**Kick-off: two-wheel robot car for the micro:bit card**

A distributor of school kits wants a small programmable car for pupils from eight up. It fixes its catalogue price for each school year and asks for rival offers every spring, so our cost can't creep. Plan for 60,000 a year and a factory cost of 16 dollars, without card and cells.

It must take:
- the card: 52 mm wide, 42 mm high, 1.6 mm thick, 40 contacts at 1.27 mm pitch, display in view
- the plug-in HC-SR04 ranger schools already own, looking ahead: 45.5 x 20.5 mm, four pins at 2.54 mm
- existing attachments on M3 threads: pairs 54 mm apart 44.4 mm ahead of the axle, and 49.2 mm apart 15.8 mm ahead and 9.4 mm behind it
- a USB-C cable for updates; the port must survive 8 kV contact discharge to IEC 61000-4-2.

Targets:
- no more than 100 mm long, 95 wide and 55 high without the card, to suit the storage trays
- no more than 150 g with cells and card
- household cells only, no built-in lithium pack
- 100 g carried (cells, card and attachments together), also up a 10 degree ramp
- top speed 0.30 m/s on a level table
- turns round in a 150 mm maze lane
- follows a printed line, obeys an infrared remote, and has coloured lights and sound for lessons.

Classroom handling: 10 N sideways at the top of the card or the battery compartment, and 30 N when a cell is pushed in. Long hair must not reach gears or windings. A teacher must be able to change a motor, wheel or tyre with cross-head screwdrivers and no soldering.

We assemble and test electronics in house and have a small machine shop. Our regular suppliers cover sheet metal, die casting, plastics, rubber, turned parts, springs, circuit boards, cables and packaging, and we buy freely from catalogues.

# The design

**What the car has to push and survive**

I expect the car to weigh 84 g without cells and card, and allow 92 g. With 100 g carried that is 192 g. On the 10 degree ramp each wheel pulls 0.192 x 9.81 x sin 10° / 2 = 0.16 N. Hands are the harder load: 10 N at the top of the card, 30 N on a cell, and the force that pushes a wheel on.

**One board instead of a chassis and a board**

The obvious build is a moulded chassis with a circuit board screwed into it. It protects the electronics, but it adds a large mould, screws and an assembly step to a car that needs the board anyway. The 16 dollar aim decides it: the board is the chassis. It is 1.6 mm FR4, 81 x 84 mm, with a 59 mm tongue between the wheels and 45 degree shoulders at the nose.

It is strong enough. A cell pushed in with 30 N at its middle puts 15 N on each wheel, 35.7 mm from the middle of the board, and bends the board across with about 540 N mm. The tongue is 47 mm long, less 9 mm of holes on the middle line, so that is about 33 MPa. The holes' edges can triple it, to about 100 MPa; FR4 breaks in bending at about 340 MPa. The price is that the parts on the board lie open to fingers.

**Cells over the motors**

AA cells last longer, but three weigh about 69 g. With the card and a 92 g car that makes 170 g, over the limit. Three AAA cells weigh about 35 g and give 136 g.

A pack behind the motors would start 13.8 mm behind the axle and add 37.5 mm. With 67.1 mm ahead of the axle the car would be 118 mm long. So the catalogue holder, 52.5 x 37.5 x 13 mm, sits above the motors on two posts, 16.5 mm over the board. The motor covers, plugs and leads fit beneath it, and its top is 46 mm above the floor.

**Speed, tyre and gearbox**

Larger hobby gearmotors weigh about 30 g each, 20 g more than the N20 size, and would take the car to 176 g. The N20 size, 12 x 10 mm, also fits end to end between the wheels: each is 25.8 mm long with its tabs, and the gearbox faces are 58.4 mm apart.

At 100:1 it turns at 200 rpm running free on 5 V. A 43 mm tyre then gives π x 0.043 x 200/60 = 0.45 m/s. I estimate 0.08 N m at stall and take a quarter, 0.02 N m, as rated. The ramp needs 0.164 x 0.0215 = 0.0035 N m. With all the weight on the wheels and a friction of 1, a tyre slips at 0.94 x 0.0215 = 0.02 N m. A car stuck against a wall therefore spins its wheels with the motors right at their rating, which their maker must confirm.

A 150:1 gearbox would be rated at 0.03 N m and leave a margin there, but it would reach 0.30 m/s only on 5 V, and 0.21 m/s at 3.5 V. I chose 100:1, which running free at 3.5 V still gives 0.45 x 3.5/5, about 0.31 m/s, and is ample for the ramp. Three fresh cells, at about 4.8 V, would drive it at 0.43 m/s, so the controller reads their voltage and pulses the motors to no more than 3.5 V on average.

The wheel hangs on the 3 mm output shaft with no outer bearing. The tyre's middle is 6.5 mm from the gearbox face and the shaft's two bearings are about 5.5 mm apart, so 0.94 N at the tyre puts about 1.1 N on the inner one. A cell pushed in at its end, 20.5 mm from the middle of the car, is worse: 30 x 56.2 / 71.4 = 24 N on the nearer wheel. That adds 28 N, and 28 x 2.5 / 0.098 = 710 MPa in the shaft's 1 mm inner journal. A push on the rear cell with the nose held down makes it 710 x 71.5 / 60.8 = 835 MPa, and the journal's sharp shoulder adds to that. Only hardened steel bears that, so the motors are ordered with hardened output shafts, which may raise their price, and the shafts have to be tested. If their yield strength is too low, the journal must be thicker.

**Wheels that come off by hand**

The hub is white ABS, moulded along the axle, with a 38 mm rim and windows between its spokes. A plain press fit on the shaft would vary too much with moulding tolerance. Instead the D-bore has 0.1 mm of play a side on the round, and two V-ribs, crushed by 0.15 mm, press the shaft onto the bore's flat. I estimate 70 N to fit or pull a wheel, and 18 to 108 N over the tolerances.

The flat carries the torque. At tyre slip its peak pressure is about 3 x 20 / (1.12² x 7.9) = 6 MPa. With a wheel held at stall it is about 24 MPa, too much for ABS to bear for long, so the controller switches off any motor that draws over 0.25 A for 2 s.

The tyre is natural rubber, stretched over a bead on the rim and keyed by three lugs. The hub's face also has three 4.9 mm sockets and three 3 mm holes.

**Holding and closing in the motors**

A metal strap would hold a motor but leave its gears open to hair. One moulded ABS hood does both, and the same piece serves left and right. Two pegs locate it and two 2 x 8 screws from below hold it. Ribs catch the gearbox plates, so the wheel's push goes into the hood and not into the leads. A hollow rest on each roof stops 0.2 mm under the holder and backs its end when a cell goes in.

A hair is only about 0.1 mm thick. Open slots for the leads would leave it 1.6 mm, so each 0.8 mm lead comes up through a 0.9 mm hole in the roof, with 0.05 mm around it, or 0.1 mm on one side when it lies against the other. The gearbox's front plate has two 1.6 mm holes, and up to 0.3 mm of room beside it. A wall about 0.5 mm thick therefore closes the hood's front, no more than 0.09 mm off the plate and about 0.3 mm clear of the hub. The push that fits a wheel can move the gearbox in by the 0.1 mm of play between its ribs, and then the gap is up to 0.19 mm. Its slot lets the shaft in from below and bares only solid brass. A 56.4 mm tongue would leave 0.3 mm open beneath the plate; at 59 mm the board reaches 0.3 mm past the gearbox face and closes that too.

**The third contact with the floor**

A swivel caster swings round when the car reverses and pushes the nose aside, which upsets line following. I use a fixed acetal roller, 12.6 mm across in the middle, that rolls ahead and slides sideways in turns. It sits 60.8 mm ahead of the axle. The farthest point of the car is then about 67 mm from the turning centre, so it turns in about 135 mm.

The roller's 2.8 mm pins snap into open eyes with a 2.55 mm throat in a moulded acetal bracket. The catch is only 0.125 mm a side, but the car's weight presses the pins away from it.

**Card, ranger and sensors**

A card lying flat would cover 42 mm of deck that the ranger and lamps need. It stands upright instead, facing over the ranger, and its top is 62 mm above the floor.

That gives a hand a lever. 10 N acts 45.5 mm above the board, and each end of the slot has an anchor with two legs 3 mm apart. Each leg takes 10 x 45.5 / (2 x 3) = 76 N, or 190 MPa in its 1 x 0.4 mm brass section.

The ranger plugs in ahead of the card, and its cans clear the headlights by 1.2 mm. Three line sensors hang under the nose, 6.9 mm above the floor. The attachments' threads are solder nuts, reflowed with the other parts.

**Supply and leads**

The cells feed the motors' driver at their own voltage, behind a resettable fuse that holds 1.1 A, equal to two stalled motors at 0.55 A. The slide switch at the rear edge works a load switch. A surge-protection array behind the USB-C socket guards its supply and data lines. Battery and motor leads end in plugs under the holder.

**Processes at 60,000 a year**

Hubs, covers, bracket and roller are injection moulded with 1 degree of draft on their main walls. Only the bracket needs slides, for its cheeks and eyes. The tyre is compression moulded and parts in its centre groove. The posts are turned from brass hexagon bar. Motors, holder, slot, ranger and switches are catalogue parts.

**Assembly and service**

The board is reflowed, then the leaded parts are soldered. The motors' leads come with their plugs on; their bare ends go down through the cover's roof and are soldered to the motor before it is pushed in. The caster and posts follow, then each motor in its cover, the plugs and the holder. Wheels and ranger go on last. To change a motor, pull the wheel, take out the cells and the holder's two screws, unplug the motor and undo two screws from below. The spare comes in its cover, with leads and plug.

**Check against the brief**

- Size: met, 90.8 x 82.8 x 46 mm against 100 x 95 x 55 mm.
- Mass: not shown yet, 128 to 136 g with cells and card against 150 g, which is close for an estimate; to be weighed.
- Household cells: met, three AAA.
- 100 g up 10 degrees: torque met, 0.0035 against 0.02 N m; grip, and balance with an attachment at the rear, to be tested.
- 0.30 m/s: not shown. Running free gives about 0.31 m/s from fresh cells down to 3.5 V, and load and motor tolerance can use up that margin. The speed of a loaded car is to be tested, on fresh cells as well as worn ones, since the motors get no more than 3.5 V from either. If it falls short, the gearbox must be faster.
- 150 mm lane: met, about 135 mm, if the middle of the axle is within 7 mm of the lane's middle.
- Card, ranger, M3 threads and USB-C: met, at the given sizes. Four of the six threads lie under the holder, so attachments there are screwed on from below; the distributor must say whether the existing ones fit. The ranger hides the card's lower 25 mm from straight ahead, so the display is read from above.
- 8 kV discharge: to be tested.
- Line following: to be tested. Remote, lights and sound: met, a receiver, two headlights, four lamps underneath and a buzzer.
- 10 N on card or holder: the anchor legs, at 190 MPa, and the posts, with 5 x 29.5 / 1.19 = 124 MPa in their 2.3 mm necks, need half-hard brass, which yields at about 300 MPa. That must be specified, and the studs' tightening stress worked out and added; solder joints to be tested.
- 30 N on a cell: board met, about 100 MPa at its holes against 340 MPa; the holder on its rests to be tested, and above all the motors' shafts, at 835 MPa or more. The car must be held, since a push on the rear cell tips it back.
- Hair: not met yet. The large openings are closed, but a hair of about 0.1 mm is not surely kept out. A lead against one side of its hole leaves 0.1 mm, and once a wheel has been pushed on, the gearbox's play can leave up to 0.19 mm behind the front wall. Moulding tolerance can widen both. The mould must be altered for thicker ribs behind the front plate and smaller lead holes, and its mouldings must be tested with hair before release.
- Service: met for tools and soldering; a tyre stretches off once its wheel is pulled. The wheel force must be checked on first mouldings, since 108 N is a hard pull for a hand; lower V-ribs would ease it.
- 16 dollars: not costed. Suppliers' quotes, fixed for a school year, are needed before release. The board as chassis, one cover for both sides and the catalogue motors, holder and ranger serve it.

Other weak spots are the roller's small catch, to be checked on first mouldings and tightened if the roller drops out, and the open board, which the distributor has yet to accept.

design.py (build123d, millimetres) builds the pieces and their assembly, and ends with product, the parts list, where each made piece names the folder of its shop programs. Its other words: bodies: what moves as one, the first standing still; joins: how the copies of a body hold; joints: a tree, each at 0 in the pose drawn; holds_by: the pair that keeps a setting, or hand, or load; stops: copies that meet at the end of a range; couples: gears, screws, belts and cables; rolls: how it runs on the floor; cables: drawn only; order: each copy with the way it comes from, and how far; show: about six seconds of the product at work; along: threaded on before the wire is fixed; yearly: how many are made in a year; spec: the ratings, loads, sizes and flows of such a product; drives: what moves each axis; tools: tool points with their payload; unit: two parts of one bought reducer or screw. Part 1 of 2:

FILE: design.py
import math

from build123d import *


# Two-wheel classroom robot for the micro:bit card, as sold: without card and cells.
# The axle lies along x, the nose points to -y, +x is the robot's left.

UP = (Align.CENTER, Align.CENTER, Align.MIN)
DOWN = (Align.CENTER, Align.CENTER, Align.MAX)
SIDES = (1, -1)
DRAFT = 1
LEAN = math.tan(math.radians(DRAFT))
ROOT_R = 0.4  # inside corners of the mouldings

# Gearmotor: N20 size, 12 x 10 face, 3 mm D-shaft
MOTOR_W, MOTOR_H = 12, 10
MOTOR_FACE_X = 29.2
GEARBOX_L, CAN_L, CAN_WALL, CAP_T = 9, 14, 0.5, 1
SHAFT_D, SHAFT_FLAT, SHAFT_L = 3, 2.5, 9.3
COLLAR_D, COLLAR_L = 3.9, 0.6
FLAT_FROM = 0.9  # the shoulder of the flat stops the hub
PLATE_T = 0.7
PLATE_Z = (0, -5.2, PLATE_T - GEARBOX_L)  # front faces of the three plates
PILLAR_D, PILLAR_AT = 2.4, (-3.6, 3)
FACE_HOLE_D, FACE_HOLE_PITCH = 1.6, 9
GEAR_MODULE, GEAR_PIN_D, ROTOR_SHAFT_D, BEARING_PLAY = 0.15, 0.7, 1, 0.04
STAGES = ((13, 24), (11, 32), (13, 35), (17, 31), (10, 38))  # pinion and wheel, 100.2 : 1
WHEEL_Z = ((-7.9, -7.2), (-6.9, -6.2), (-5.15, -4.2), (-4.1, -3.1), (-3, -0.75))  # faces of each stage's wheel
LAYSHAFT_ANGLE = 35
TAB_PITCH, TAB_W, TAB_T, TAB_L = 7, 1.5, 0.3, 1.8
ARMATURE_D, ARMATURE_Z, MAGNET_BORE, COMMUTATOR_D = 7, (-19, -11.5), 7.4, 2
MOTOR_BACK = GEARBOX_L + CAN_L + CAP_T

# Wheels
TYRE_D, TYRE_W, TYRE_EDGE_R = 43, 9, 0.9
TREAD_BLOCKS, TREAD_DEPTH, TREAD_GROOVE, TREAD_SWEEP, TREAD_STAGGER = 32, 0.8, 0.9, 2.4, 3
TRACK = 71.4
RIM_D, RIM_W, RIM_BORE, RIM_LIP_BORE = 38, 10.1, 35.4, 32.4
BEAD_W, BEAD_H = 2.4, 0.5  # keeps the tyre on the rim
LUG_W, LUG_L = 3.4, 2.4
SPOKE_W, RIB_W, SPOKE_DEPTH, FACE_RISE, BOSS_PROUD = 1.7, 1.4, 5, 1.2, 0.7
RIB_FROM, RIB_TO, PETAL_R = (11, 2.3), (16.2, 3.8), 15.6
NAVE_D, NAVE_STUB_D, NAVE_RECESS_D, NAVE_RECESS = 7.4, 6.4, 5, 0.6
SOCKET_R = 10.3
BRICK_BOSS_D, BRICK_HOLE_D, BRICK_RECESS_D, BRICK_RECESS = 7.8, 4.9, 6.2, 0.8  # toy-brick pin hole
SCREW_BOSS_D, SCREW_HOLE_D = 6, 3
HUB_SEAT, HUB_LEAD_IN, HUB_PLAY = 8.5, 0.3, 0.1  # length of the D-bore, its chamfer, its play on the round of the N20 shaft (3 -0.05)
HUB_CRUSH, HUB_RIB_R, HUB_RIB_NOSE, HUB_RIB_ANGLE = 0.15, 0.3, 0.8, 120  # two V-ribs in the bore, whose tips the shaft flattens by the crush
TYRE_STRETCH = 0.6  # the bore of the tyre is this much smaller than the rim
WHEEL_TURN = 94
AXLE_Z = TYRE_D / 2
TYRE_Z = RIM_W - TYRE_W / 2
HUB_X = TRACK / 2 - TYRE_Z

# Chassis board
BOARD_T = 1.6
BOARD_TOP = AXLE_Z - MOTOR_H / 2
BOARD_UNDER = BOARD_TOP - BOARD_T
BOARD_W, TONGUE_W, NOSE_W = 81, 59, 38.6  # the tongue closes the gearboxes from below
REAR_Y, WING_Y, NOSE_Y = 23.3, -24.1, -60.7
SHOULDER_Y = NOSE_Y + (BOARD_W - NOSE_W) / 2
REAR_R, WAIST_R, WING_R, NOSE_R = 2, 5, 3, 5
M3_CLEAR, M2_CLEAR = 3.2, 2.2
PEG_HOLE, PEG_PLAY, PEG_L, PEG_LEAD_IN = 1.6, 0.1, 1.3, 0.3  # pegs and collars locate the mouldings in the board
INSERT_D, INSERT_H, INSERT_SPIGOT, INSERT_HOLE, INSERT_LAND = 5.5, 2, 4.2, 4.3, 6.2  # SMTSO-M3 solder nut and its land
INSERTS = [(s * x, y) for x, y in ((27, -44.4), (24.6, -15.8), (24.6, 9.4)) for s in SIDES]
CLIP_X, CLIP_Y, CLIP_PITCH, CLIP_HOLE, CLIP_W = 11, 15.6, 7.2, 3.6, 4.6
CLIPS = [(s * (CLIP_X + k * CLIP_PITCH), CLIP_Y) for s in SIDES for k in range(3)]

# Parts on the chassis board
PITCH, PIN, PIN_HOLE, PIN_TAIL = 2.54, 0.64, 1, 3  # 2.54 mm header standard
STRIP_H, PIN_H = 2.5, 8.7
PIN_GRIP = 0.04  # strips and contacts are this much tighter than their pins
PORT_Y, GPIO_X, I2C_X, SERVO_X = -26.4, -35.8, 31.4, 37.1
SLOT_L, SLOT_W, SLOT_H, SLOT_R, SLOT_Y = 57, 5.8, 11, 2, -26.4
CARD_L, CARD_T, CARD_DEPTH, CARD_OFFSET = 52.2, 1.9, 7.5, 0.6  # micro:bit edge connector, 1.6 mm card
CONTACTS, CONTACT_PITCH, CONTACT_W, CONTACT_T, CONTACT_TAIL = 40, 1.27, 0.6, 0.25, 1.3
ANCHOR_X, ANCHOR_T, ANCHOR_H, ANCHOR_LEGS = 26.9, 0.4, 8, 3  # a barbed plate in each end of the slot, with two legs through the board
SLOT_PEGS = ((-21, 0.8), (12, 0.8))  # unevenly spaced, so that the slot goes in one way only
SOCKET_Y, SOCKET_H = -34.2, 8.5
SLEEVE_W, SLEEVE_H = 1.1, 7  # the box contacts in the ranger's socket
LAMP_X, LAMP_Y, LAMP_Z, LAMP_D, LAMP_L = 16, -48.3, 5.7, 8, 11
LAMP_FLANGE_D, LAMP_FLANGE_L, LEAD, LEAD_PITCH, LEAD_BACK, LEAD_HOLE = 9, 2, 0.5, 2, 1.3, 0.8
USB_AT, USB_TURN = (-34.7, -40.4), -45
USB_W, USB_H, USB_L, USB_WALL = 8.94, 3.26, 7.3, 0.3  # USB Type-C receptacle
USB_LEG_X, USB_LEGS, USB_SLOT_W = 4.32, ((3.13, 1.7), (-1.05, 1.2)), 0.6  # place and length of each leg's slot
USB_PEG_AT, USB_PEG_HOLE = (2.89, 2.6), 0.65
USB_TAILS, USB_TAIL_L, USB_DIMPLE_AT = ((0.25, 0.2), (0.75, 0.2), (1.25, 0.2), (1.75, 0.2), (2.45, 0.5), (3.25, 0.5)), 0.9, (1.7, 1.7)  # place and width of the tails on each side
KEY_AT, RECEIVER_AT = (0, -49.2), (0, -56.6)
EYE_X, EYE_Y = 26.2, -50
POWER_AT, POWER_BODY, POWER_KNOB, POWER_PITCH = (0, 18.3), (8.8, 4.4, 4.6), (2, 3.2, 2), 2
POWER_LEGS = 8.2  # the two legs of its frame take the push on the knob
LEG_W, LEG_HOLE = 1, 1.3  # soldered legs of the power switch and the slot
MUTE_AT, MUTE_BODY, MUTE_KNOB = (-15.8, -21.3), (6.7, 2.8, 1.5), (1.4, 1.2, 1.5)
MUTE_TAB_AT, MUTE_TAB, MUTE_TAB_T = (3.65, 1.1), (0.8, 0.6), 0.2  # 12C02 pattern: four tabs of the frame
MUTE_TERMINALS, MUTE_TERMINAL_Y, MUTE_TERMINAL = (-2.25, 0.75, 2.25), 1.75, (0.4, 1)  # the middle one is the common
MUTE_PEGS, MUTE_PEG_HOLE = 3, 0.9
SWITCH_TRAVEL = 2
BUZZER_AT, BUZZER_D, BUZZER_H, BUZZER_PITCH = (9.2, -15.2), 9, 4.2, 4
LINE_PITCH, LINE_Y, LINE_PINS = 10.4, -41.6, (2.54, 2.8)
LINE_BODY = (4.9, 6.4, 8)
GLOWS = [(21.8, -52.7, 45), (-21.8, -52.7, -45), (20, 0, 0), (-20, 0, 0)]
SUPPLY_AT, SUPPLY_BODY, SUPPLY_PITCH, SUPPLY_PLUG_H = (-16, -16.5), (5.9, 4.5, 6), 2, 8  # JST PH
DRIVE_X, DRIVE_Y, DRIVE_BODY, DRIVE_PLUG_H = 6.9, 10.9, (7.4, 5.8, 7), 9.8  # XH type at 2.54 mm
SHROUD_WALL, SHROUD_FLOOR = 0.6, 1.6

# Motor cover
COVER_L, COVER_W, COVER_WALL, COVER_ROOF, COVER_EDGE_R = 28.2, 15, 1.25, 1.1, 1.5
EAR_FROM_FACE, EAR_Y, EAR_D, EAR_BOSS_D, EAR_BOSS_H, EAR_RIB_T = 13.5, 10.8, 6, 4.4, 7, 1.2
COVER_SCREW_D, COVER_SCREW_L, COVER_PILOT = 2, 8, 1.6
REST_FROM_FACE, REST_D, REST_BORE, REST_GAP = 8.7, 5, 3, 0.2
KEY_RIB_W, KEY_RIB_H, KEY_RIB_PLAY, KEY_RIB_NOSE, COVER_LEAD_IN = 1.1, 0.55, 0.1, 1, 0.3
CRUSH_W, ROOF_CRUSH, SIDE_CRUSH = 0.6, 0.2, 0.1  # V-ribs, whose tips the gearbox flattens by this much
CRUSH_FROM_FACE, ROOF_RIB_Y, GUIDE_FROM_FACE = (0.5, 8.6), 2.7, 21.5
COVER_PEG_FROM_FACE, COVER_PEG_Y, COVER_FOOT_R = 9, 9.3, 1.5
WIRE_HOLE, WIRE_MOUTH = 0.9, 1.7  # a 0.8 lead fills its hole, and bends over the mouth
FACE_RIM, FACE_WALL, FACE_GAP, FACE_SLOT = 1, 0.55, 0.09, 4.3  # ahead of the gearbox face: the cover's rim, both faces of its thin wall at the foot, the slot for the collar
COVER_SCREWS = [(s * (MOTOR_FACE_X - EAR_FROM_FACE), t * EAR_Y) for s in SIDES for t in SIDES]
COVER_PEGS = [(s * (MOTOR_FACE_X - COVER_PEG_FROM_FACE), t * COVER_PEG_Y) for s in SIDES for t in SIDES]

# Caster
ROLLER_Y, ROLLER_R = -60.8, 6.3
ROLLER_PROFILE = ((0, ROLLER_R), (2, 6), (4, 5.15), (6, 3.9), (8, 2.9), (10, 2.35), (11.7, 2.2))  # from the middle, radius
ROLLER_PIN_D, ROLLER_L = 2.8, 30
POCKET_W, POCKET_FROM = 2.4, 4.3
POCKET_FLOOR_W, POCKET_FLOOR_R, POCKET_KNEE_R = 1.8, 2.3, 3  # the pockets run out at the neck
POCKET_CORE_R = 4.1  # cores take the lump out of the middle
BRACKET_W, CHEEK_T, BRACKET_WALL = 28.2, 2.2, 1.5
CHEEK_ROOT_Y, CHEEK_TIP_Y, CHEEK_HEEL_Y, BRACKET_REAR_Y, CHEEK_LOW_Z = -58.8, -65.7, -57.7, -50.2, 4.1
CHEEK_R, CHEEK_EDGE_R, EYE_D = 2.2, 0.6, 3.1
EYE_THROAT = 2.55  # each pin spreads it by 0.25 with 34 N, and the front jaw bears 56 N; the robot's weight presses the pins away from it
APRON_LOW_Z, APRON_CROWN_Z, APRON_CROWN_W = 8.2, 12.8, 5
CASTER_SCREW_X, CASTER_SCREW_Y, CASTER_SCREW_D, CASTER_SCREW_L = 8, -53.7, 2.6, 10
CASTER_HOLE = 3.7  # takes the collar of a boss, under the screw's head
CASTER_BOSS_D, CASTER_BOSS_H, CASTER_PILOT = 5.2, 9, 2.1
CASTER_SCREWS = [(s * CASTER_SCREW_X, CASTER_SCREW_Y) for s in SIDES]

# Holder for three AAA cells, 10.5 x 44.5 (IEC R03): a catalogue part, with its leads
HOLDER_L, HOLDER_W, HOLDER_H, HOLDER_Y = 52.5, 37.5, 13, -1.3
END_WALL, SIDE_WALL, FLOOR_T, END_R = 2, 1.3, 1.4, 4
BAY_PITCH, CELL_Z = 12, 7
SIDE_LOW, LIP_H, LIP_FROM, LIP_TO, LIP_BEND_Z, LIP_REACH, NOTCH_R = 7.3, 12, 9, 22.5, 9, 3, 1.5
DIVIDER_T, DIVIDER_LOW, DIVIDER_HIGH, DIVIDER_GAP, DIVIDER_KNEE, LINK_GAP = 1, 3.4, 9.5, 6, 14.7, 2
RECESS_D, RECESS_DEPTH, RIVET_HOLE = 7.4, 0.9, 2.5
LEAD_NOTCH_W, LEAD_NOTCH_H, LEAD_NOTCH_PITCH, LEAD_WINDOW_L = 1.8, 4.4, 3.6, 3
JUMP_GROOVE, JUMP_RIDGE_W, JUMP_RIDGE_H, JUMP_WINDOW = 0.8, 3.6, 0.25, 3
MARK_D, MARK_X, MARK_DEPTH = 5.8, 17.8, 0.1
SYMBOL_L, SYMBOL_W, SYMBOL_PIP, SYMBOL_LINE, POLE_X, POLE_L = 21.2, 6.1, (1.6, 3.4), 0.3, 13.2, 2.2  # the outline of a cell and its poles, in each bay
SINK_D, FLAT_HEAD_D, FLAT_HEAD_RIM = 5.3, 5.5, 0.25  # ISO 7046 M3
POST_AF, POST_H, POST_CHAMFER_D = 5, 16.5, 4.8
POST_THREAD_D, POST_THREAD_L, POST_CORE, POST_CORE_L, POST_SINK_D = 3, 6, 2.5, 8, 3.4  # M3 in the top
STUD_L, STUD_NECK_D, STUD_NECK_L, STUD_TIP_D = 4.5, 2.3, 1.2, 2.2  # an M3 stud below, in a solder nut
POSTS = [(0, HOLDER_Y + s * BAY_PITCH) for s in SIDES]
HOLDER_Z = BOARD_TOP + POST_H
INNER_X = HOLDER_L / 2 - END_WALL
SPRING_WIRE, SPRING_EYE_R, SPRING_BASE_R, SPRING_TIP_R = 0.5, 1.5, 4.1, 1.7  # each turn nests in the one before
SPRING_PITCHES = (2.8, 2.8, 2.8, 2.6, 2.2, 1.8, 1.4, 1, 1)  # one for each half turn; its tip stands 10.2 off the wall, 2.7 with a cell (5 N, 790 MPa), 1.9 when flat
LINK_WIRE, LINK_EYE_R, LINK_EYE_ANGLE, LINK_BEND_R = 0.5, 1.45, 290, 1  # link, jump wire and the leads' bare cores end in eyes under the rivets
RIVET_D, RIVET_BORE, PETALS, PETAL_W, PETAL_T, PETAL_REACH = 2.4, 1.6, 6, 1, 0.3, 2.9
SPRING_HEAD, PLUS_HEAD = (3.8, 0.4), (4.4, 0.8)  # across, high
SPRING_BAYS = ((-1, 1), (1, 0), (-1, -1))  # end and bay of each minus contact
JUMP_X, JUMP_Y = INNER_X - LINK_WIRE / 2, BAY_PITCH + LINK_EYE_R
CORE_END = ((BAY_PITCH - LEAD_NOTCH_PITCH) / 2, CELL_Z - LEAD_NOTCH_H + LEAD_NOTCH_W / 2)  # sideways and down from a rivet to the top of its lead's notch
CORE_L = math.sqrt(math.hypot(*CORE_END) ** 2 - LINK_EYE_R ** 2)

# Ultrasonic ranger: a plug-in HC-SR04 module
RANGER_L, RANGER_H, RANGER_T = 45.5, 20.5, 1.2
RANGER_HOLE_D, RANGER_HOLE_IN = 1.8, 1.7
RANGER_PIN_IN, RANGER_PIN_BACK = 1.5, 3.8
SONAR_PITCH, SONAR_D, SONAR_L, SONAR_MOUTH, SONAR_WALL, SONAR_UP = 26, 16, 12, 12.6, 0.4, 0.3
SONAR_PINS, SONAR_BASE_T = 10, 1.5
MESH_PITCH, MESH_WIRE = 0.75, 0.25  # the weave is drawn flat
CRYSTAL_BODY, CRYSTAL_UP, CRYSTAL_PINS = (10.3, 3.8, 3.6), 7.6, 4.88  # HC-49/S
CHIP_BODY, CHIP_SPAN, CHIP_PITCH, CHIP_PINS = (8.7, 3.9, 1.6), 6, 1.27, 7  # SOIC-14
CHIPS = (((-18.2, 0), 90), ((0, 0), 0), ((17.8, 0), 0))
PASSIVE_BODY, PASSIVES = (1.6, 0.8, 0.8), [(x, y) for x in (-10, -7.5, 8.2, 10.4, 16) for y in (-7, 7)]
RANGER_Y = SOCKET_Y - RANGER_PIN_BACK
RANGER_Z = BOARD_TOP + SOCKET_H + RANGER_H / 2
RANGER_PIN_Y = RANGER_PIN_IN - RANGER_H / 2


def row(count, pitch, middle=0):
    return [middle + (k - (count - 1) / 2) * pitch for k in range(count)]


def polar(radius, angle):
    return Vector(radius, 0).rotate(Axis.Z, angle)


def port_pins(x, columns, rows):
    return [(u, PORT_Y - k * PITCH) for k in range(rows) for u in row(columns, PITCH, x)]


GPIO_PINS, I2C_PINS, SERVO_PINS = port_pins(GPIO_X, 3, 3), port_pins(I2C_X, 2, 4), port_pins(SERVO_X, 2, 3)

# The gear train: the first gear has a pin of its own, the second and fourth share the layshaft, the third idles on the output shaft.
CENTRES = [GEAR_MODULE * sum(stage) / 2 for stage in STAGES]
FIRST_PIN_ANGLE = LAYSHAFT_ANGLE + math.degrees(math.acos((CENTRES[0] ** 2 + CENTRES[2] ** 2 - CENTRES[1] ** 2) / (2 * CENTRES[0] * CENTRES[2])))
FIRST_PIN, LAYSHAFT = polar(CENTRES[0], FIRST_PIN_ANGLE), polar(CENTRES[2], LAYSHAFT_ANGLE)
GEAR_AXES = [Vector(), FIRST_PIN, LAYSHAFT, Vector(), LAYSHAFT, Vector()]
MESH_ANGLES = [math.degrees(math.atan2((b - a).Y, (b - a).X)) for a, b in zip(GEAR_AXES, GEAR_AXES[1:])]


# ---------------------------------------------------------------- made pieces

def chassis_outline():
    half = [(TONGUE_W / 2, REAR_Y), (TONGUE_W / 2, WING_Y), (BOARD_W / 2, WING_Y), (BOARD_W / 2, SHOULDER_Y), (NOSE_W / 2, NOSE_Y)]
    with BuildSketch() as outline:
        Polygon(*[(-x, y) for x, y in half], *half[::-1], align=None)
        for (x, y), radius in zip(half, (REAR_R, WAIST_R, WING_R, NOSE_R, NOSE_R)):
            fillet([v for v in outline.vertices() if math.dist((abs(v.X), v.Y), (x, y)) < 0.01], radius)
    return outline.sketch


def make_chassis_board():
    header_holes = [*GPIO_PINS, *I2C_PINS, *SERVO_PINS,
                    *[(x, SOCKET_Y) for x in row(4, PITCH)],
                    *[(x, DRIVE_Y) for s in SIDES for x in row(2, PITCH, s * DRIVE_X)]]
    lead_holes = [*[(x, LAMP_Y + LEAD_BACK) for s in SIDES for x in row(4, LEAD_PITCH, s * LAMP_X)],
                  *[(x, y) for middle in row(3, LINE_PITCH) for x in row(2, LINE_PINS[0], middle) for y in row(2, LINE_PINS[1], LINE_Y)],
                  *[(x, POWER_AT[1]) for x in row(3, POWER_PITCH, POWER_AT[0])],
                  *[(x, SUPPLY_AT[1]) for x in row(2, SUPPLY_PITCH, SUPPLY_AT[0])],
                  *[(x, BUZZER_AT[1]) for x in row(2, BUZZER_PITCH, BUZZER_AT[0])]]
    leg_holes = [*[(x, POWER_AT[1]) for x in row(2, POWER_LEGS, POWER_AT[0])],
                 *[(s * ANCHOR_X, y) for s in SIDES for y in row(2, ANCHOR_LEGS, SLOT_Y)]]
    peg_holes = [*COVER_PEGS, *[(x, SLOT_Y + y) for x, y in SLOT_PEGS]]
    mute_holes = [(x, MUTE_AT[1]) for x in row(2, MUTE_PEGS, MUTE_AT[0])]
    with BuildPart() as board:
        extrude(chassis_outline(), BOARD_T)
        with BuildSketch():
            for places, d in ((INSERTS + POSTS, INSERT_HOLE), (CLIPS, CLIP_HOLE), (CASTER_SCREWS, CASTER_HOLE), (COVER_SCREWS, M2_CLEAR), (header_holes, PIN_HOLE),
                              (lead_holes, LEAD_HOLE), (leg_holes, LEG_HOLE), (peg_holes, PEG_HOLE), (mute_holes, MUTE_PEG_HOLE)):
                with Locations(*places):
                    Circle(d / 2)
            with Locations(Location(USB_AT, USB_TURN)):
                for y, length in USB_LEGS:
                    with Locations(*[(s * USB_LEG_X, y) for s in SIDES]):
                        SlotOverall(length, USB_SLOT_W, rotation=90)
                with Locations(*[(s * USB_PEG_AT[0], USB_PEG_AT[1]) for s in SIDES]):
                    Circle(USB_PEG_HOLE / 2)
        extrude(amount=BOARD_T, mode=Mode.SUBTRACT)
    return board.part


def peg(hole):
    """It hangs from z = 0, and ends inside the board."""
    with BuildPart() as part:
        Cylinder((hole - PEG_PLAY) / 2, PEG_L, align=DOWN)
        chamfer(part.edges().group_by(Axis.Z)[0], min(PEG_LEAD_IN, hole / 5))
    return part.part


def d_section(d, across_flat):
    with BuildSketch() as section:
        Circle(d / 2)
        with Locations((across_flat - d / 2, 0)):
            Rectangle(d, d, align=(Align.MIN, Align.CENTER), mode=Mode.SUBTRACT)
    return section.sketch


def hub_windows():
    """Six large windows between the spokes, and a small one between each boss and the rim."""
    with BuildSketch() as web:
        Circle(NAVE_D / 2)
        with PolarLocations(SOCKET_R / 2, 6):
            Rectangle(SOCKET_R, SPOKE_W)
        with PolarLocations(SOCKET_R, 3):
            Circle(BRICK_BOSS_D / 2)
        with PolarLocations(SOCKET_R, 3, 60):
            Circle(SCREW_BOSS_D / 2)
        with PolarLocations(0, 6):
            half = RIB_W / 2
            Polygon((RIB_FROM[0], -RIB_FROM[1] - half), (RIB_TO[0] + 1, -RIB_TO[1] - half), (RIB_TO[0] + 1, RIB_TO[1] + half), (RIB_FROM[0], RIB_FROM[1] + half), align=None)
    with BuildSketch() as petals:
        with PolarLocations(0, 6):
            Polygon((RIB_FROM[0], half - RIB_FROM[1]), (RIB_TO[0], half - RIB_TO[1]), (RIB_TO[0], RIB_TO[1] - half), (RIB_FROM[0], RIB_FROM[1] - half), align=None)
        Circle(PETAL_R, mode=Mode.INTERSECT)
        with PolarLocations(SOCKET_R, 3):
            Circle(BRICK_BOSS_D / 2, mode=Mode.SUBTRACT)
        with PolarLocations(SOCKET_R, 3, 60):
            Circle(SCREW_BOSS_D / 2, mode=Mode.SUBTRACT)
        fillet(petals.vertices(), 0.35)
    with BuildSketch() as windows:
        Circle(RIM_LIP_BORE / 2)
        add(web.sketch, mode=Mode.SUBTRACT)
        fillet([v for v in windows.vertices() if not SOCKET_R < Vector(v).length < SOCKET_R + 2], 0.7)
        add(petals.sketch)
    return windows.sketch


def make_hub():
    face, back = RIM_W + FACE_RISE, RIM_W - SPOKE_DEPTH
    rim, bore = RIM_D / 2, RIM_BORE / 2
    with BuildPart() as hub:
        with BuildSketch(Plane.XZ):
            Polygon((0, 0), (NAVE_STUB_D / 2 - back * LEAN, 0), (NAVE_STUB_D / 2, back), (PETAL_R, back), (RIM_LIP_BORE / 2 + 0.4, back),
                    (bore - back * LEAN, back), (bore, 0), (rim - TYRE_Z * LEAN, 0), (rim, TYRE_Z - BEAD_W / 2),
                    (rim + BEAD_H, TYRE_Z - BEAD_W / 2 + BEAD_H), (rim + BEAD_H, TYRE_Z + BEAD_W / 2 - BEAD_H), (rim, TYRE_Z + BEAD_W / 2),
                    (rim - TYRE_W / 2 * LEAN, RIM_W), (bore - 0.3, RIM_W), (PETAL_R + 0.9, face - BOSS_PROUD),
                    (SOCKET_R, face - BOSS_PROUD), (SOCKET_R, face), (0, face), align=None)
        revolve(axis=Axis.Z)
        # the six bosses stand proud of the ribs
        for start, d in ((0, BRICK_BOSS_D), (60, SCREW_BOSS_D)):
            with Locations((0, 0, RIM_W)), PolarLocations(SOCKET_R, 3, start):
                Cylinder(d / 2, FACE_RISE, align=UP)
        windows = [Pos(Z=RIM_W) * window for window in hub_windows().faces()]
        extrude(windows, SPOKE_DEPTH + 0.5, dir=(0, 0, -1), taper=-DRAFT, mode=Mode.SUBTRACT)
        extrude(windows, FACE_RISE, dir=(0, 0, 1), mode=Mode.SUBTRACT)
        for start, d in ((0, BRICK_HOLE_D), (60, SCREW_HOLE_D)):
            with Locations((0, 0, face)), PolarLocations(SOCKET_R, 3, start):
                Cone(d / 2 + (face - back) * LEAN, d / 2, face - back, align=DOWN, mode=Mode.SUBTRACT)
        with Locations((0, 0, face)):
            with PolarLocations(SOCKET_R, 3):
                Cylinder(BRICK_RECESS_D / 2, BRICK_RECESS, align=DOWN, mode=Mode.SUBTRACT)
            Cone(NAVE_RECESS_D / 2 - NAVE_RECESS, NAVE_RECESS_D / 2, NAVE_RECESS, align=DOWN, mode=Mode.SUBTRACT)
        # the flat of the D-bore carries the torque
        seat = d_section(SHAFT_D + 2 * HUB_PLAY, SHAFT_FLAT + HUB_PLAY)
        extrude(seat, HUB_SEAT, mode=Mode.SUBTRACT)
        extrude(Pos(Z=HUB_SEAT) * d_section(SHAFT_D, SHAFT_FLAT), face - HUB_SEAT, taper=-2 * DRAFT, mode=Mode.SUBTRACT)
        extrude(Pos(Z=HUB_LEAD_IN) * seat, HUB_LEAD_IN, dir=(0, 0, -1), taper=-30, mode=Mode.SUBTRACT)
        # V-ribs with ramped noses press the shaft onto that flat, so that the wheel goes on and off by hand
        with BuildSketch(Plane.XY.offset(HUB_LEAD_IN + HUB_RIB_NOSE)):
            with Locations(*[Rot(Z=s * HUB_RIB_ANGLE) * Pos(SHAFT_D / 2 - HUB_CRUSH + HUB_RIB_R, 0) for s in SIDES]):
                RegularPolygon(HUB_RIB_R, 3, rotation=180)
        ribs = extrude(amount=HUB_SEAT - HUB_LEAD_IN - HUB_RIB_NOSE, mode=Mode.PRIVATE)
        noses = extrude(ribs.faces().group_by(Axis.Z)[0], HUB_RIB_NOSE, dir=(0, 0, -1), taper=10, mode=Mode.PRIVATE)
        add([ribs, noses])
        # notches for the tyre's lugs
        with BuildSketch():
            with PolarLocations((rim + bore) / 2, 3):
                Rectangle(rim - bore + 1, LUG_W + 0.2)
        extrude(amount=LUG_L, taper=2 * DRAFT, mode=Mode.SUBTRACT)
    return hub.part


def make_tyre():
    tread, seat, half = TYRE_D / 2, (RIM_D - TYRE_STRETCH) / 2, TYRE_W / 2
    with BuildPart() as groove:
        with BuildSketch(Plane.YZ.offset(tread - TREAD_DEPTH)):
            edge = half + 0.2
            Polygon((TREAD_SWEEP / 2 - TREAD_GROOVE / 2, 0), (TREAD_SWEEP / 2 + TREAD_GROOVE / 2, 0),
                    (TREAD_GROOVE / 2 - TREAD_SWEEP / 2, edge), (-TREAD_GROOVE / 2 - TREAD_SWEEP / 2, edge), align=None)
        extrude(amount=2 * TREAD_DEPTH)
    with BuildPart() as tyre:
        with BuildSketch(Plane.XZ) as section:
            Polygon((seat, -half), (tread, -half), (tread, half), (seat, half), (seat, BEAD_W / 2), (seat + BEAD_H, BEAD_W / 2 - BEAD_H),
                    (seat + BEAD_H, BEAD_H - BEAD_W / 2), (seat, -BEAD_W / 2), align=None)
            fillet(section.vertices().group_by(Axis.X)[-1], TYRE_EDGE_R)
            with Locations((tread, 0)):
                Rectangle(2 * TREAD_DEPTH + 0.1, TREAD_GROOVE, mode=Mode.SUBTRACT)
        revolve(axis=Axis.Z)
        with PolarLocations(0, TREAD_BLOCKS):
            add(groove.part, mode=Mode.SUBTRACT)
        with PolarLocations(0, TREAD_BLOCKS, TREAD_STAGGER):
            add(groove.part.mirror(Plane.XY), mode=Mode.SUBTRACT)
        # three lugs key the tyre to the rim
        with Locations((0, 0, -TYRE_Z)), PolarLocations(RIM_BORE / 2, 3):
            Box(seat - RIM_BORE / 2 + 0.2, LUG_W, LUG_L, align=(Align.MIN, Align.CENTER, Align.MIN))
    return tyre.part


def make_motor_cover():
    """A hood over one gearmotor. The origin is on the board under the gearbox face, and the shaft points to +x."""
    high, inside = MOTOR_H + COVER_ROOF, COVER_W - 2 * COVER_WALL
    ears, locating_peg = [(-EAR_FROM_FACE, s * EAR_Y, 0) for s in SIDES], peg(PEG_HOLE)
    # a thin wall ahead of the gearbox keeps hair from the gears, and its slot lets the shaft in from below
    with BuildPart() as face_wall:
        top = MOTOR_H + ROOT_R
        with BuildSketch(Plane.XZ):
            Polygon((FACE_GAP, 0), (FACE_WALL, 0), (FACE_WALL + top * LEAN / 2, top), (FACE_GAP - top * LEAN / 2, top), align=None)
        extrude(amount=(inside + COVER_WALL) / 2, both=True)
        with BuildSketch(Plane.YZ):
            SlotCenterToCenter(MOTOR_H, FACE_SLOT, rotation=90)
        extrude(amount=FACE_RIM, both=True, mode=Mode.SUBTRACT)
    with BuildPart() as cover:
        with BuildSketch():
            with Locations((FACE_RIM, 0)):
                Rectangle(COVER_L + FACE_RIM, COVER_W, align=(Align.MAX, Align.CENTER))
        extrude(amount=high, taper=DRAFT)
        roof = cover.edges().group_by(Axis.Z)[-1].sort_by(Axis.X)[:-1]
        fillet([*roof, *cover.edges().filter_by(lambda e: e.center().X < 1 - COVER_L and 1 < e.center().Z < high - 1)], COVER_EDGE_R)
        with BuildSketch(Plane.XY.shift_origin((-EAR_FROM_FACE, 0, 0))):
            SlotCenterToCenter(2 * EAR_Y, EAR_D, rotation=90)
        extrude(amount=COVER_WALL, taper=DRAFT)
        # beside each ear a foot carries a peg
        with BuildSketch():
            with Locations((COVER_FOOT_R - COVER_PEG_FROM_FACE, 0)):
                RectangleRounded(EAR_FROM_FACE - COVER_PEG_FROM_FACE + COVER_FOOT_R, 2 * (COVER_PEG_Y + COVER_FOOT_R), COVER_FOOT_R, align=(Align.MAX, Align.CENTER))
        extrude(amount=COVER_WALL, taper=DRAFT)
        with Locations(*[(-COVER_PEG_FROM_FACE, s * COVER_PEG_Y) for s in SIDES]):
            add(locating_peg)
        with BuildSketch(Plane.XY.shift_origin((-EAR_FROM_FACE, 0, 0))):
            Rectangle(EAR_RIB_T, 2 * EAR_Y)
        extrude(amount=EAR_BOSS_H, taper=DRAFT / 2)
        with Locations(*ears):
            Cone(EAR_BOSS_D / 2, EAR_BOSS_D / 2 - EAR_BOSS_H * LEAN, EAR_BOSS_H, align=UP)
        with Locations(*[Location(at, (180, 0, 0)) for at in ears]):
            CounterSinkHole(COVER_PILOT / 2, COVER_SCREW_D / 2 + 0.1, EAR_BOSS_H, 60)
        # a hollow rest backs the end of the cell holder when a cell is pressed in
        with Locations((-REST_FROM_FACE, 0, high)):
            rest = POST_H - REST_GAP - high
            Cone(REST_D / 2, REST_D / 2 - rest * LEAN, rest, align=UP)
            Cone(REST_BORE / 2 - rest * LEAN, REST_BORE / 2, rest, align=UP, mode=Mode.SUBTRACT)
        with BuildSketch():
            with Locations((COVER_WALL - COVER_L, 0)):
                Rectangle(COVER_L, inside, align=(Align.MIN, Align.CENTER))
        extrude(amount=MOTOR_H, taper=DRAFT, mode=Mode.SUBTRACT)
        fillet(cover.edges().filter_by_position(Axis.Z, MOTOR_H - 0.1, MOTOR_H + 0.1).filter_by(Axis.X), ROOT_R)
        with BuildSketch(Plane.XY.offset(COVER_LEAD_IN)):
            with Locations((COVER_WALL - COVER_L + COVER_LEAD_IN * LEAN, 0)):
                Rectangle(COVER_L, inside - 2 * COVER_LEAD_IN * LEAN, align=(Align.MIN, Align.CENTER))
        extrude(amount=COVER_LEAD_IN, dir=(0, 0, -1), taper=-40, mode=Mode.SUBTRACT)
        # ribs with pointed noses reach in behind the front plate and ahead of the rear plate of the gearbox
        with BuildSketch(Plane.XY.offset(MOTOR_H + ROOT_R)):
            along = (-PLATE_T - KEY_RIB_PLAY - KEY_RIB_W / 2, PLATE_Z[2] + KEY_RIB_PLAY + KEY_RIB_W / 2)
            with Locations(*[(x, s * (MOTOR_W / 2 - KEY_RIB_H + COVER_WALL * 2 / 3)) for x in along for s in SIDES]):
                Rectangle(KEY_RIB_W, COVER_WALL * 4 / 3)
        ribs = extrude(amount=MOTOR_H + ROOT_R - KEY_RIB_NOSE - COVER_LEAD_IN, dir=(0, 0, -1), taper=DRAFT / 2, mode=Mode.PRIVATE)
        add(ribs)
        extrude(ribs.faces().group_by(Axis.Z)[0], KEY_RIB_NOSE, dir=(0, 0, -1), taper=18)
        # V-ribs on the walls grip the front and rear plate of the gearbox, and a third pair guides the can
        with BuildSketch(Plane.XY.offset(MOTOR_H / 3)):
            for x, crush in zip((*CRUSH_FROM_FACE, GUIDE_FROM_FACE), (SIDE_CRUSH, SIDE_CRUSH, 0)):
                with Locations(*[(-x, s * (MOTOR_W / 2 - crush + CRUSH_W / 2)) for s in SIDES]):
                    RegularPolygon(CRUSH_W / 2, 4)
        extrude(amount=MOTOR_H * 2 / 3 + ROOT_R)
        # V-ribs under the roof press both plates onto the board as the screws are drawn tight
        with BuildSketch(*[Plane.YZ.offset(-x) for x in CRUSH_FROM_FACE]):
            with Locations(*[(s * ROOF_RIB_Y, MOTOR_H - ROOF_CRUSH + CRUSH_W / 2) for s in SIDES]):
                RegularPolygon(CRUSH_W / 2, 4)
        extrude(amount=CRUSH_W / 2, both=True)
        add(face_wall.part)
        # the two leads come up through the roof
        with Locations(*[(0.6 - MOTOR_BACK - TAB_L, s * TAB_PITCH / 2, high) for s in SIDES]):
            CounterSinkHole(WIRE_HOLE / 2, WIRE_MOUTH / 2, COVER_ROOF + 0.3, 90)
    return cover.part


def make_caster_roller():
    end, end_r = ROLLER_PROFILE[-1]
    with BuildPart() as roller:
        with BuildSketch(Plane.XZ):
            with BuildLine():
                Spline(*[(r, z) for z, r in ROLLER_PROFILE], tangents=((-LEAN, 1), (-0.05, 1)))
                tip, pin = ROLLER_L / 2, ROLLER_PIN_D / 2
                Polyline((end_r, end), (pin, end), (pin, tip - 0.3), (pin - 0.3, tip), (0, tip), (0, 0), (ROLLER_R, 0))
            make_face()
        revolve(axis=Axis.Z)
        # each pocket narrows toward its floor, and runs on to the middle as a core
        for reach, length, taper in ((ROLLER_R, end - POCKET_FROM, -DRAFT), (POCKET_CORE_R, -POCKET_FROM, DRAFT)):
            with BuildSketch(Plane.XY.offset(POCKET_FROM)):
                half = [(POCKET_FLOOR_R, POCKET_FLOOR_W / 2), (POCKET_KNEE_R, POCKET_W / 2), (reach, POCKET_W / 2)]
                with PolarLocations(0, 4):
                    Polygon(*[(r, -w) for r, w in half], *half[::-1], align=None)
            extrude(amount=abs(length), dir=(0, 0, math.copysign(1, length)), taper=taper, mode=Mode.SUBTRACT)
        mirror(about=Plane.XY)
    return roller.part


def make_caster_bracket():
    """The origin is on the floor under the middle of the axle."""
    top, inner = BOARD_UNDER, BRACKET_W / 2 - CHEEK_T
    drop, front, collar = top - APRON_LOW_Z + 0.5, CHEEK_ROOT_Y, peg(CASTER_HOLE).mirror(Plane.XY)
    with BuildPart() as cheek:
        with BuildSketch(Plane.YZ.offset(inner - 0.2)) as side:
            Polygon((front, top), (CHEEK_TIP_Y, top - (front - CHEEK_TIP_Y)), (CHEEK_TIP_Y, CHEEK_LOW_Z), (CHEEK_HEEL_Y, CHEEK_LOW_Z),
                    (BRACKET_REAR_Y, CHEEK_LOW_Z + BRACKET_REAR_Y - CHEEK_HEEL_Y), (BRACKET_REAR_Y, top), align=None)
            fillet(side.vertices().filter_by(lambda v: v.Y < top - 1), CHEEK_R)
        extrude(amount=CHEEK_T + 0.2)
        fillet(cheek.edges().group_by(Axis.X)[-1].sort_by(Axis.Z)[:-1], CHEEK_EDGE_R)
        # an open eye: the roller's pin snaps in from below
        with BuildSketch(Plane.YZ):
            with Locations((ROLLER_Y, ROLLER_R)):
                Circle(EYE_D / 2)
                throat, mouth, low = EYE_THROAT / 2, EYE_D / 2, CHEEK_LOW_Z - ROLLER_R
                Polygon((-throat, 0), (-throat, -mouth), (-mouth, low), (mouth, low), (throat, -mouth), (throat, 0), align=None)
        extrude(amount=BRACKET_W, mode=Mode.SUBTRACT)
        split(bisect_by=Plane((inner, 0, ROLLER_R), z_dir=(1, 0, LEAN)))
    with BuildPart() as bracket:
        with BuildSketch(Plane.XY.offset(top)):
            with Locations((0, (front + BRACKET_REAR_Y) / 2)):
                Rectangle(2 * inner + 1, BRACKET_REAR_Y - front)
        extrude(amount=drop, dir=(0, 0, -1), taper=DRAFT)
        # open to the rear and below
        with BuildSketch(Plane.XY.offset(top - BRACKET_WALL)):
            with Locations((0, front + BRACKET_WALL)):
                Rectangle(BRACKET_W, BRACKET_REAR_Y - front, align=(Align.CENTER, Align.MIN))
        extrude(amount=drop, dir=(0, 0, -1), taper=-DRAFT, mode=Mode.SUBTRACT)
        fillet(bracket.edges().filter_by(Axis.X).sort_by_distance((0, front + BRACKET_WALL, top - BRACKET_WALL))[0], ROOT_R)
        # the apron arches over the roller
        with BuildSketch(Plane.XZ.offset(-front - 2 * BRACKET_WALL)) as arch:
            half = [(inner, APRON_LOW_Z - 1), (inner, APRON_LOW_Z), (APRON_CROWN_W / 2, APRON_CROWN_Z)]
            Polygon(*half, *[(-x, z) for x, z in half[::-1]], align=None)
            fillet(arch.vertices().group_by(Axis.Y)[-1], ROLLER_R)
        extrude(amount=3 * BRACKET_WALL, mode=Mode.SUBTRACT)
        with Locations(*[(x, y, top) for x, y in CASTER_SCREWS]):
            Cone(CASTER_BOSS_D / 2 - CASTER_BOSS_H * LEAN, CASTER_BOSS_D / 2, CASTER_BOSS_H, align=DOWN)
            add(collar)
        with Locations(*[(x, y, top + PEG_L) for x, y in CASTER_SCREWS]):
            CounterSinkHole(CASTER_PILOT / 2, CASTER_PILOT / 2 + 0.15, CASTER_BOSS_H + PEG_L, 60)
        add([cheek.part, cheek.part.mirror(Plane.YZ)])
    return bracket.part


def make_post():
    with BuildPart() as post:
        with BuildSketch():
            RegularPolygon(POST_AF / 2, 6, major_radius=False)
        extrude(amount=POST_H)
        with BuildSketch(Plane.XZ):
            flat = POST_CHAMFER_D / 2
            Polygon((0, 0), (flat, 0), (flat + 1, 1), (flat + 1, POST_H - 1), (flat, POST_H), (0, POST_H), align=None)
        revolve(axis=Axis.Z, mode=Mode.INTERSECT)
        with BuildSketch(Plane.XZ):
            major, neck, tip = POST_THREAD_D / 2, STUD_NECK_D / 2, STUD_TIP_D / 2
            Polygon((0, 0), (0, -STUD_L), (tip, -STUD_L), (major, major - tip - STUD_L), (major, -STUD_NECK_L), (neck, -STUD_NECK_L), (neck, 0), align=None)
        revolve(axis=Axis.Z)
        with Locations((0, 0, POST_H)):
            CounterSinkHole(POST_THREAD_D / 2, POST_SINK_D / 2, POST_THREAD_L, 90)
            Hole(POST_CORE / 2, POST_CORE_L)
    return post.part


# ---------------------------------------------------------------- bought: cell holder

def lip_outline():
    with BuildSketch(Plane.XZ.offset(-HOLDER_W)) as outline:
        Polygon((LIP_FROM, 0), (LIP_TO, 0), (LIP_TO, LIP_BEND_Z), (LIP_TO - 0.2, LIP_H), (LIP_FROM + 0.5, LIP_H), (LIP_FROM, LIP_BEND_Z), align=None)
        fillet(outline.vertices().group_by(Axis.Y)[-1], 1.2)
    return outline.sketch


def cell_symbol():
    """The plus pole points to +x."""
    with BuildSketch() as symbol:
        for inset, mode in ((0, Mode.ADD), (SYMBOL_LINE, Mode.SUBTRACT)):
            with Locations((-SYMBOL_PIP[0] / 2, 0)):
                Rectangle(SYMBOL_L - SYMBOL_PIP[0] - 2 * inset, SYMBOL_W - 2 * inset, mode=mode)
            Rectangle(SYMBOL_L - 2 * inset, SYMBOL_PIP[1] - 2 * inset, mode=mode)
        with GridLocations(2 * POLE_X, 0, 2, 1):
            Rectangle(POLE_L, SYMBOL_LINE)
        with Locations((POLE_X, 0)):
            Rectangle(SYMBOL_LINE, POLE_L)
    return symbol.sketch


def make_holder_tray():
    side, inner = HOLDER_W / 2, HOLDER_W / 2 - SIDE_WALL
    bays = row(3, BAY_PITCH)
    with BuildPart() as end_wall:
        with BuildSketch(Plane.YZ.offset(INNER_X)) as outline:
            Trapezoid(HOLDER_W, HOLDER_H, 90 - DRAFT, align=(Align.CENTER, Align.MIN))
            fillet(outline.vertices().group_by(Axis.Y)[-1], END_R)
        extrude(amount=END_WALL)
    # a lip curls over the outer cell
    with BuildPart() as lip:
        with BuildSketch(Plane.YZ):
            with BuildLine():
                outer, hollow, tip = side - LIP_BEND_Z * LEAN, inner + LIP_BEND_Z * LEAN, side - LIP_REACH
                Line((hollow, LIP_BEND_Z), (outer, LIP_BEND_Z))
                TangentArc((outer, LIP_BEND_Z), (tip + 0.7, LIP_H), tangent=(-LEAN, 1))
                Polyline((tip + 0.7, LIP_H), (tip, LIP_H - 0.3), (tip, LIP_H - 1))
                TangentArc((hollow, LIP_BEND_Z), (tip, LIP_H - 1), tangent=(-LEAN, 1))
            make_face()
        extrude(amount=INNER_X)
        extrude(lip_outline(), HOLDER_W, mode=Mode.INTERSECT)
    with BuildPart() as divider:
        with BuildSketch(Plane.XZ.offset(-DIVIDER_T)):
            Polygon((DIVIDER_GAP / 2, 0), (INNER_X + 0.5, 0), (INNER_X + 0.5, DIVIDER_HIGH), (INNER_X - 1, DIVIDER_HIGH),
                    (DIVIDER_KNEE, DIVIDER_LOW), (DIVIDER_GAP / 2, DIVIDER_LOW), align=None)
        extrude(amount=2 * DIVIDER_T)
        with BuildSketch(Plane.YZ):
            Trapezoid(DIVIDER_T + 0.1, DIVIDER_HIGH, 90 - DRAFT, align=(Align.CENTER, Align.MIN))
        extrude(amount=HOLDER_L, mode=Mode.INTERSECT)
    # one divider stops short of the end wall, and lets the link wire by
    with BuildPart() as short_divider:
        add(divider.part)
        split(bisect_by=Plane((INNER_X - LINK_GAP, 0, 0), z_dir=(-1, 0, -LEAN)))
    with BuildPart() as tray:
        # one quarter, mirrored twice
        with BuildSketch(Plane.YZ) as section:
            Polygon((0, 0), (side, 0), (outer, LIP_BEND_Z), (hollow, LIP_BEND_Z), (inner, FLOOR_T), (0, FLOOR_T), align=None)
            fillet(section.vertices().sort_by_distance((inner, FLOOR_T, 0))[0], ROOT_R)
        extrude(amount=INNER_X + 0.5)
        # the finger notch, and the relief that frees the lip from the end wall
        with BuildSketch(Plane.XZ):
            with Locations((0, SIDE_LOW)):
                RectangleRounded(2 * LIP_FROM, HOLDER_H, NOTCH_R, align=(Align.CENTER, Align.MIN))
            with Locations((LIP_TO, SIDE_LOW)):
                RectangleRounded(INNER_X - LIP_TO + 0.1, HOLDER_H, NOTCH_R / 2, align=(Align.MIN, Align.MIN))
        extrude(amount=-HOLDER_W, mode=Mode.SUBTRACT)
        add(lip.part)
        mirror(about=Plane.XZ)
        add(end_wall.part)
        mirror(about=Plane.YZ)
        for bay, turn, part in ((1, 0, divider), (-1, 0, divider), (-1, 180, divider), (1, 180, short_divider)):
            with Locations(Location((0, bay * BAY_PITCH / 2), turn)):
                add(part.part)
        for s in SIDES:
            with Locations(Plane((s * HOLDER_L / 2, 0, CELL_Z), x_dir=(0, 1, 0), z_dir=(s, 0, 0))), Locations(*[(y, 0) for y in bays]):
                CounterBoreHole(RIVET_HOLE / 2, RECESS_D / 2, RECESS_DEPTH, END_WALL + 0.3)
        # ejector pads
        with Locations((0, 0, FLOOR_T)), GridLocations(2 * MARK_X, BAY_PITCH, 2, 3):
            Cylinder(MARK_D / 2, MARK_DEPTH, align=DOWN, mode=Mode.SUBTRACT)
        for end, bay in SPRING_BAYS:
            extrude(Location((0, bay * BAY_PITCH, FLOOR_T), 90 + 90 * end) * cell_symbol(), -MARK_DEPTH, mode=Mode.SUBTRACT)
        # the jump wire crosses the floor in a groove, under a low ridge, from window to window
        slant, run = math.degrees(math.atan2(JUMP_Y, JUMP_X)), 2 * math.hypot(JUMP_Y, JUMP_X) - 1
        with BuildSketch(Plane.XY.offset(FLOOR_T - 2 * MARK_DEPTH)):
            Rectangle(run - 4, JUMP_RIDGE_W, rotation=slant)
        extrude(amount=JUMP_RIDGE_H + 2 * MARK_DEPTH, taper=60)
        Box(run, JUMP_GROOVE, JUMP_GROOVE, rotation=(0, 0, slant), align=UP, mode=Mode.SUBTRACT)
        with Locations(*[(s * (INNER_X - JUMP_WINDOW / 2), s * BAY_PITCH) for s in SIDES]):
            Box(JUMP_WINDOW, 2 * JUMP_WINDOW, FLOOR_T + 1, align=UP, mode=Mode.SUBTRACT)
        # notches for the two leads
        with BuildSketch(Plane.YZ.offset(HOLDER_L / 2)):
            with Locations(*[(y, 0) for y in row(2, LEAD_NOTCH_PITCH, -BAY_PITCH / 2)]):
                SlotOverall(2 * LEAD_NOTCH_H, LEAD_NOTCH_W, rotation=90)
        extrude(amount=-END_WALL - LEAD_WINDOW_L, mode=Mode.SUBTRACT)
        with Locations(*[(0, s * BAY_PITCH, FLOOR_T) for s in SIDES]):
            CounterSinkHole(M3_CLEAR / 2, SINK_D / 2, FLOOR_T, 90)
    return tray.part


def spring_arcs():
    """Angle, radius and pitch of each arc: a flat eye for the rivet, a half turn outward, then the cone."""
    step = (SPRING_BASE_R - SPRING_TIP_R) / len(SPRING_PITCHES)
    cone = [(180, SPRING_BASE_R - (k + 0.5) * step, pitch) for k, pitch in enumerate(SPRING_PITCHES)]
    return [(180, SPRING_EYE_R, 0), (180, (SPRING_EYE_R + SPRING_BASE_R) / 2, 0), *cone]


def make_cell_spring():
    at, angle, points = Vector(SPRING_EYE_R, 0, SPRING_WIRE / 2), 0, []
    for turn, radius, pitch in spring_arcs():
        centre = at - polar(radius, angle)
        *some, at = [centre + polar(radius, angle + a) + Vector(0, 0, pitch * a / 360) for a in range(0, turn + 1, 20)]
        points, angle = points + some, angle + turn
    with BuildPart() as spring:
        with BuildLine() as path:
            Spline(*points, at)
        with BuildSketch(path.line ^ 0):
            Circle(SPRING_WIRE / 2)
        sweep(is_frenet=True)
    return spring.part


def bare_wire(path):
    with BuildPart() as part:
        with BuildSketch(path ^ 0):
            Circle(LINK_WIRE / 2)
        sweep(path=path)
    return part.part

def make_lead_core():
    """The bare end of a lead. Its eye lies round the origin, on z = 0."""
    with BuildLine(Plane.XY.offset(LINK_WIRE / 2)) as path:
        CenterArc((0, 0), LINK_EYE_R, -90, LINK_EYE_ANGLE)
        Line((-CORE_L, -LINK_EYE_R), (0, -LINK_EYE_R))
    return bare_wire(path.wire())


def make_link_wire():
    """It joins two neighbouring rivets along y."""
    with BuildLine(Plane.XY.offset(LINK_WIRE / 2)) as path:
        for s in SIDES:
            CenterArc((0, s * BAY_PITCH / 2), LINK_EYE_R, 0, s * LINK_EYE_ANGLE)
        Line((LINK_EYE_R, -BAY_PITCH / 2), (LINK_EYE_R, BAY_PITCH / 2))
    return bare_wire(path.wire())


def make_jump_wire():
    """From the front spring, under the floor, to the rear plus contact; the origin is the tray's."""
    low = JUMP_GROOVE / 2
    with BuildLine() as path:
        FilletPolyline((-JUMP_X, -JUMP_Y, CELL_Z), (-JUMP_X, -JUMP_Y, low), (JUMP_X, JUMP_Y, low), (JUMP_X, JUMP_Y, CELL_Z), radius=LINK_BEND_R)
        for s in SIDES:
            eye = Plane((s * JUMP_X, s * BAY_PITCH, CELL_Z), x_dir=(0, s, 0), z_dir=(s, 0, 0))
            add(Edge.make_circle(LINK_EYE_R, eye, 0, LINK_EYE_ANGLE))
    return bare_wire(path.wire())


def rivet(head, grip):
    """A tubular rivet as set: the head bears on z = 0, and the tail is split into six petals."""
    with BuildPart() as part:
        with BuildSketch(Plane.XZ) as section:
            Polygon((RIVET_BORE / 2, -grip - PETAL_T), (RIVET_D / 2, -grip - PETAL_T), (RIVET_D / 2, 0), (head[0] / 2, 0), (head[0] / 2, head[1]),
                    (RIVET_BORE / 2, head[1]), align=None)
            fillet(section.vertices().group_by(Axis.Y)[-1].sort_by(Axis.X)[-1], 0.6 * head[1])
        revolve(axis=Axis.Z)
        for angle in range(0, 360, 360 // PETALS):
            with BuildSketch(Plane.XZ.rotated((0, 0, angle))):
                knee, lift = PETAL_REACH - 0.7, 0.4
                Polygon((RIVET_BORE / 2 + 0.1, -grip), (RIVET_BORE / 2 + 0.1, -grip - PETAL_T), (knee - 0.1, -grip - PETAL_T),
                        (PETAL_REACH - 0.15, -grip - PETAL_T - lift), (PETAL_REACH, -grip - lift), (knee, -grip), align=None)
            extrude(amount=PETAL_W / 2, both=True)
    return part.part


def make_spring_rivet():
    return rivet(SPRING_HEAD, END_WALL - RECESS_DEPTH + LINK_WIRE + SPRING_WIRE)


def make_plus_rivet():
    return rivet(PLUS_HEAD, END_WALL - RECESS_DEPTH + LINK_WIRE)


# ---------------------------------------------------------------- bought: gearmotor, shaft along +z from the gearbox face

def gear_outline(teeth, angle):
    pitch_r, points = GEAR_MODULE * teeth / 2, []
    flank = ((pitch_r - 1.25 * GEAR_MODULE, 0.8), (pitch_r, 0.68), (pitch_r + GEAR_MODULE, 0.25))  # radius, half thickness in modules
    for k in range(teeth):
        for side, steps in ((-1, flank), (1, flank[::-1])):
            points += [polar(r, angle + 360 * k / teeth + side * math.degrees(half * GEAR_MODULE / r)) for r, half in steps]
    with BuildSketch() as outline:
        Polygon(*points, align=None)
    return outline.sketch


def pinion(stage, z0, z1):
    with BuildPart() as part:
        extrude(Pos(Z=z0) * gear_outline(STAGES[stage][0], MESH_ANGLES[stage]), z1 - z0)
    return part.part


def wheel(stage, turn=0):
    teeth, (z0, z1) = STAGES[stage][1], WHEEL_Z[stage]
    with BuildPart() as part:
        extrude(Pos(Z=z0) * gear_outline(teeth, MESH_ANGLES[stage] + 180 + 180 / teeth - turn), z1 - z0)
    return part.part


def make_cluster_gear(stage):
    with BuildPart() as gear:
        add([wheel(stage), pinion(stage + 1, WHEEL_Z[stage][1], WHEEL_Z[stage + 1][1])])
        pin = GEAR_PIN_D if GEAR_AXES[stage + 1].length else ROTOR_SHAFT_D
        Cylinder((pin + BEARING_PLAY) / 2, GEARBOX_L, align=DOWN, mode=Mode.SUBTRACT)
    return gear.part


def make_output_shaft():
    with BuildPart() as shaft:
        add(wheel(4, WHEEL_TURN))
        with Locations((0, 0, WHEEL_Z[4][1])):
            Cylinder(SHAFT_D / 2, FLAT_FROM - WHEEL_Z[4][1], align=UP)
        extrude(d_section(SHAFT_D, SHAFT_FLAT), SHAFT_L)
        chamfer(shaft.edges().group_by(Axis.Z)[-1], 0.2)
        with Locations((0, 0, WHEEL_Z[4][0])):
            Cylinder(ROTOR_SHAFT_D / 2, WHEEL_Z[4][0] - PLATE_Z[1] + PLATE_T, align=DOWN)
    return shaft.part


def make_gearbox_frame():
    with BuildPart() as frame:
        for z, bore in zip(PLATE_Z, (SHAFT_D + BEARING_PLAY, ROTOR_SHAFT_D + BEARING_PLAY, 4)):
            with BuildSketch(Plane.XY.offset(z)):
                RectangleRounded(MOTOR_W, MOTOR_H, 0.6)
                Circle(bore / 2, mode=Mode.SUBTRACT)
                if z == PLATE_Z[0]:
                    with GridLocations(FACE_HOLE_PITCH, 0, 2, 1):
                        Circle(FACE_HOLE_D / 2, mode=Mode.SUBTRACT)
                if z == PLATE_Z[1]:
                    with Locations(LAYSHAFT):
                        Circle(1.5, mode=Mode.SUBTRACT)
                        Rectangle(3, MOTOR_H, align=(Align.CENTER, Align.MIN), mode=Mode.SUBTRACT)
            extrude(amount=-PLATE_T)
        with Locations(*[(s * PILLAR_AT[0], s * PILLAR_AT[1]) for s in SIDES]):
            Cylinder(PILLAR_D / 2, GEARBOX_L, align=DOWN)
        with Locations(LAYSHAFT):
            Cylinder(GEAR_PIN_D / 2, GEARBOX_L, align=DOWN)
        with Locations(FIRST_PIN + Vector(0, 0, PLATE_Z[1])):
            Cylinder(GEAR_PIN_D / 2, GEARBOX_L + PLATE_Z[1], align=DOWN)
        with BuildSketch():
            Circle(COLLAR_D / 2)
            Circle((SHAFT_D + BEARING_PLAY) / 2, mode=Mode.SUBTRACT)
        extrude(amount=COLLAR_L)
    return frame.part


def can_section(wall=0):
    with BuildSketch() as section:
        Circle(MOTOR_W / 2 - wall)
        Rectangle(MOTOR_W, MOTOR_H - 2 * wall, mode=Mode.INTERSECT)
    return section.sketch


def make_motor_can():
    with BuildPart() as can:
        extrude(Pos(Z=-GEARBOX_L) * can_section(), -CAN_L)
        extrude(Pos(Z=-GEARBOX_L - CAN_WALL) * can_section(CAN_WALL), -CAN_L, mode=Mode.SUBTRACT)
        with Locations((0, 0, -GEARBOX_L)):
            Cylinder(2, PLATE_T, align=UP)  # holds the front bush
            Cylinder((ROTOR_SHAFT_D + BEARING_PLAY) / 2, 3, mode=Mode.SUBTRACT)
        for s in SIDES:
            with BuildSketch(Plane.XZ.offset(s * MOTOR_H / 2)):
                with Locations((0, -GEARBOX_L - CAN_L / 2)), GridLocations(3.6, 0, 2, 1):
                    SlotOverall(5, 0.7, rotation=90)
            extrude(amount=0.2, both=True, mode=Mode.SUBTRACT)
    return can.part


def make_motor_magnet():
    with BuildPart() as magnet:
        with BuildSketch(Plane.XY.offset(ARMATURE_Z[0] - 0.5)):
            add(can_section(CAN_WALL))
            Circle(MAGNET_BORE / 2, mode=Mode.SUBTRACT)
            with Locations((1.5, 0)):
                Rectangle(MOTOR_W, MOTOR_H, align=(Align.MIN, Align.CENTER), mode=Mode.INTERSECT)
        extrude(amount=ARMATURE_Z[1] - ARMATURE_Z[0] + 1)
    return magnet.part
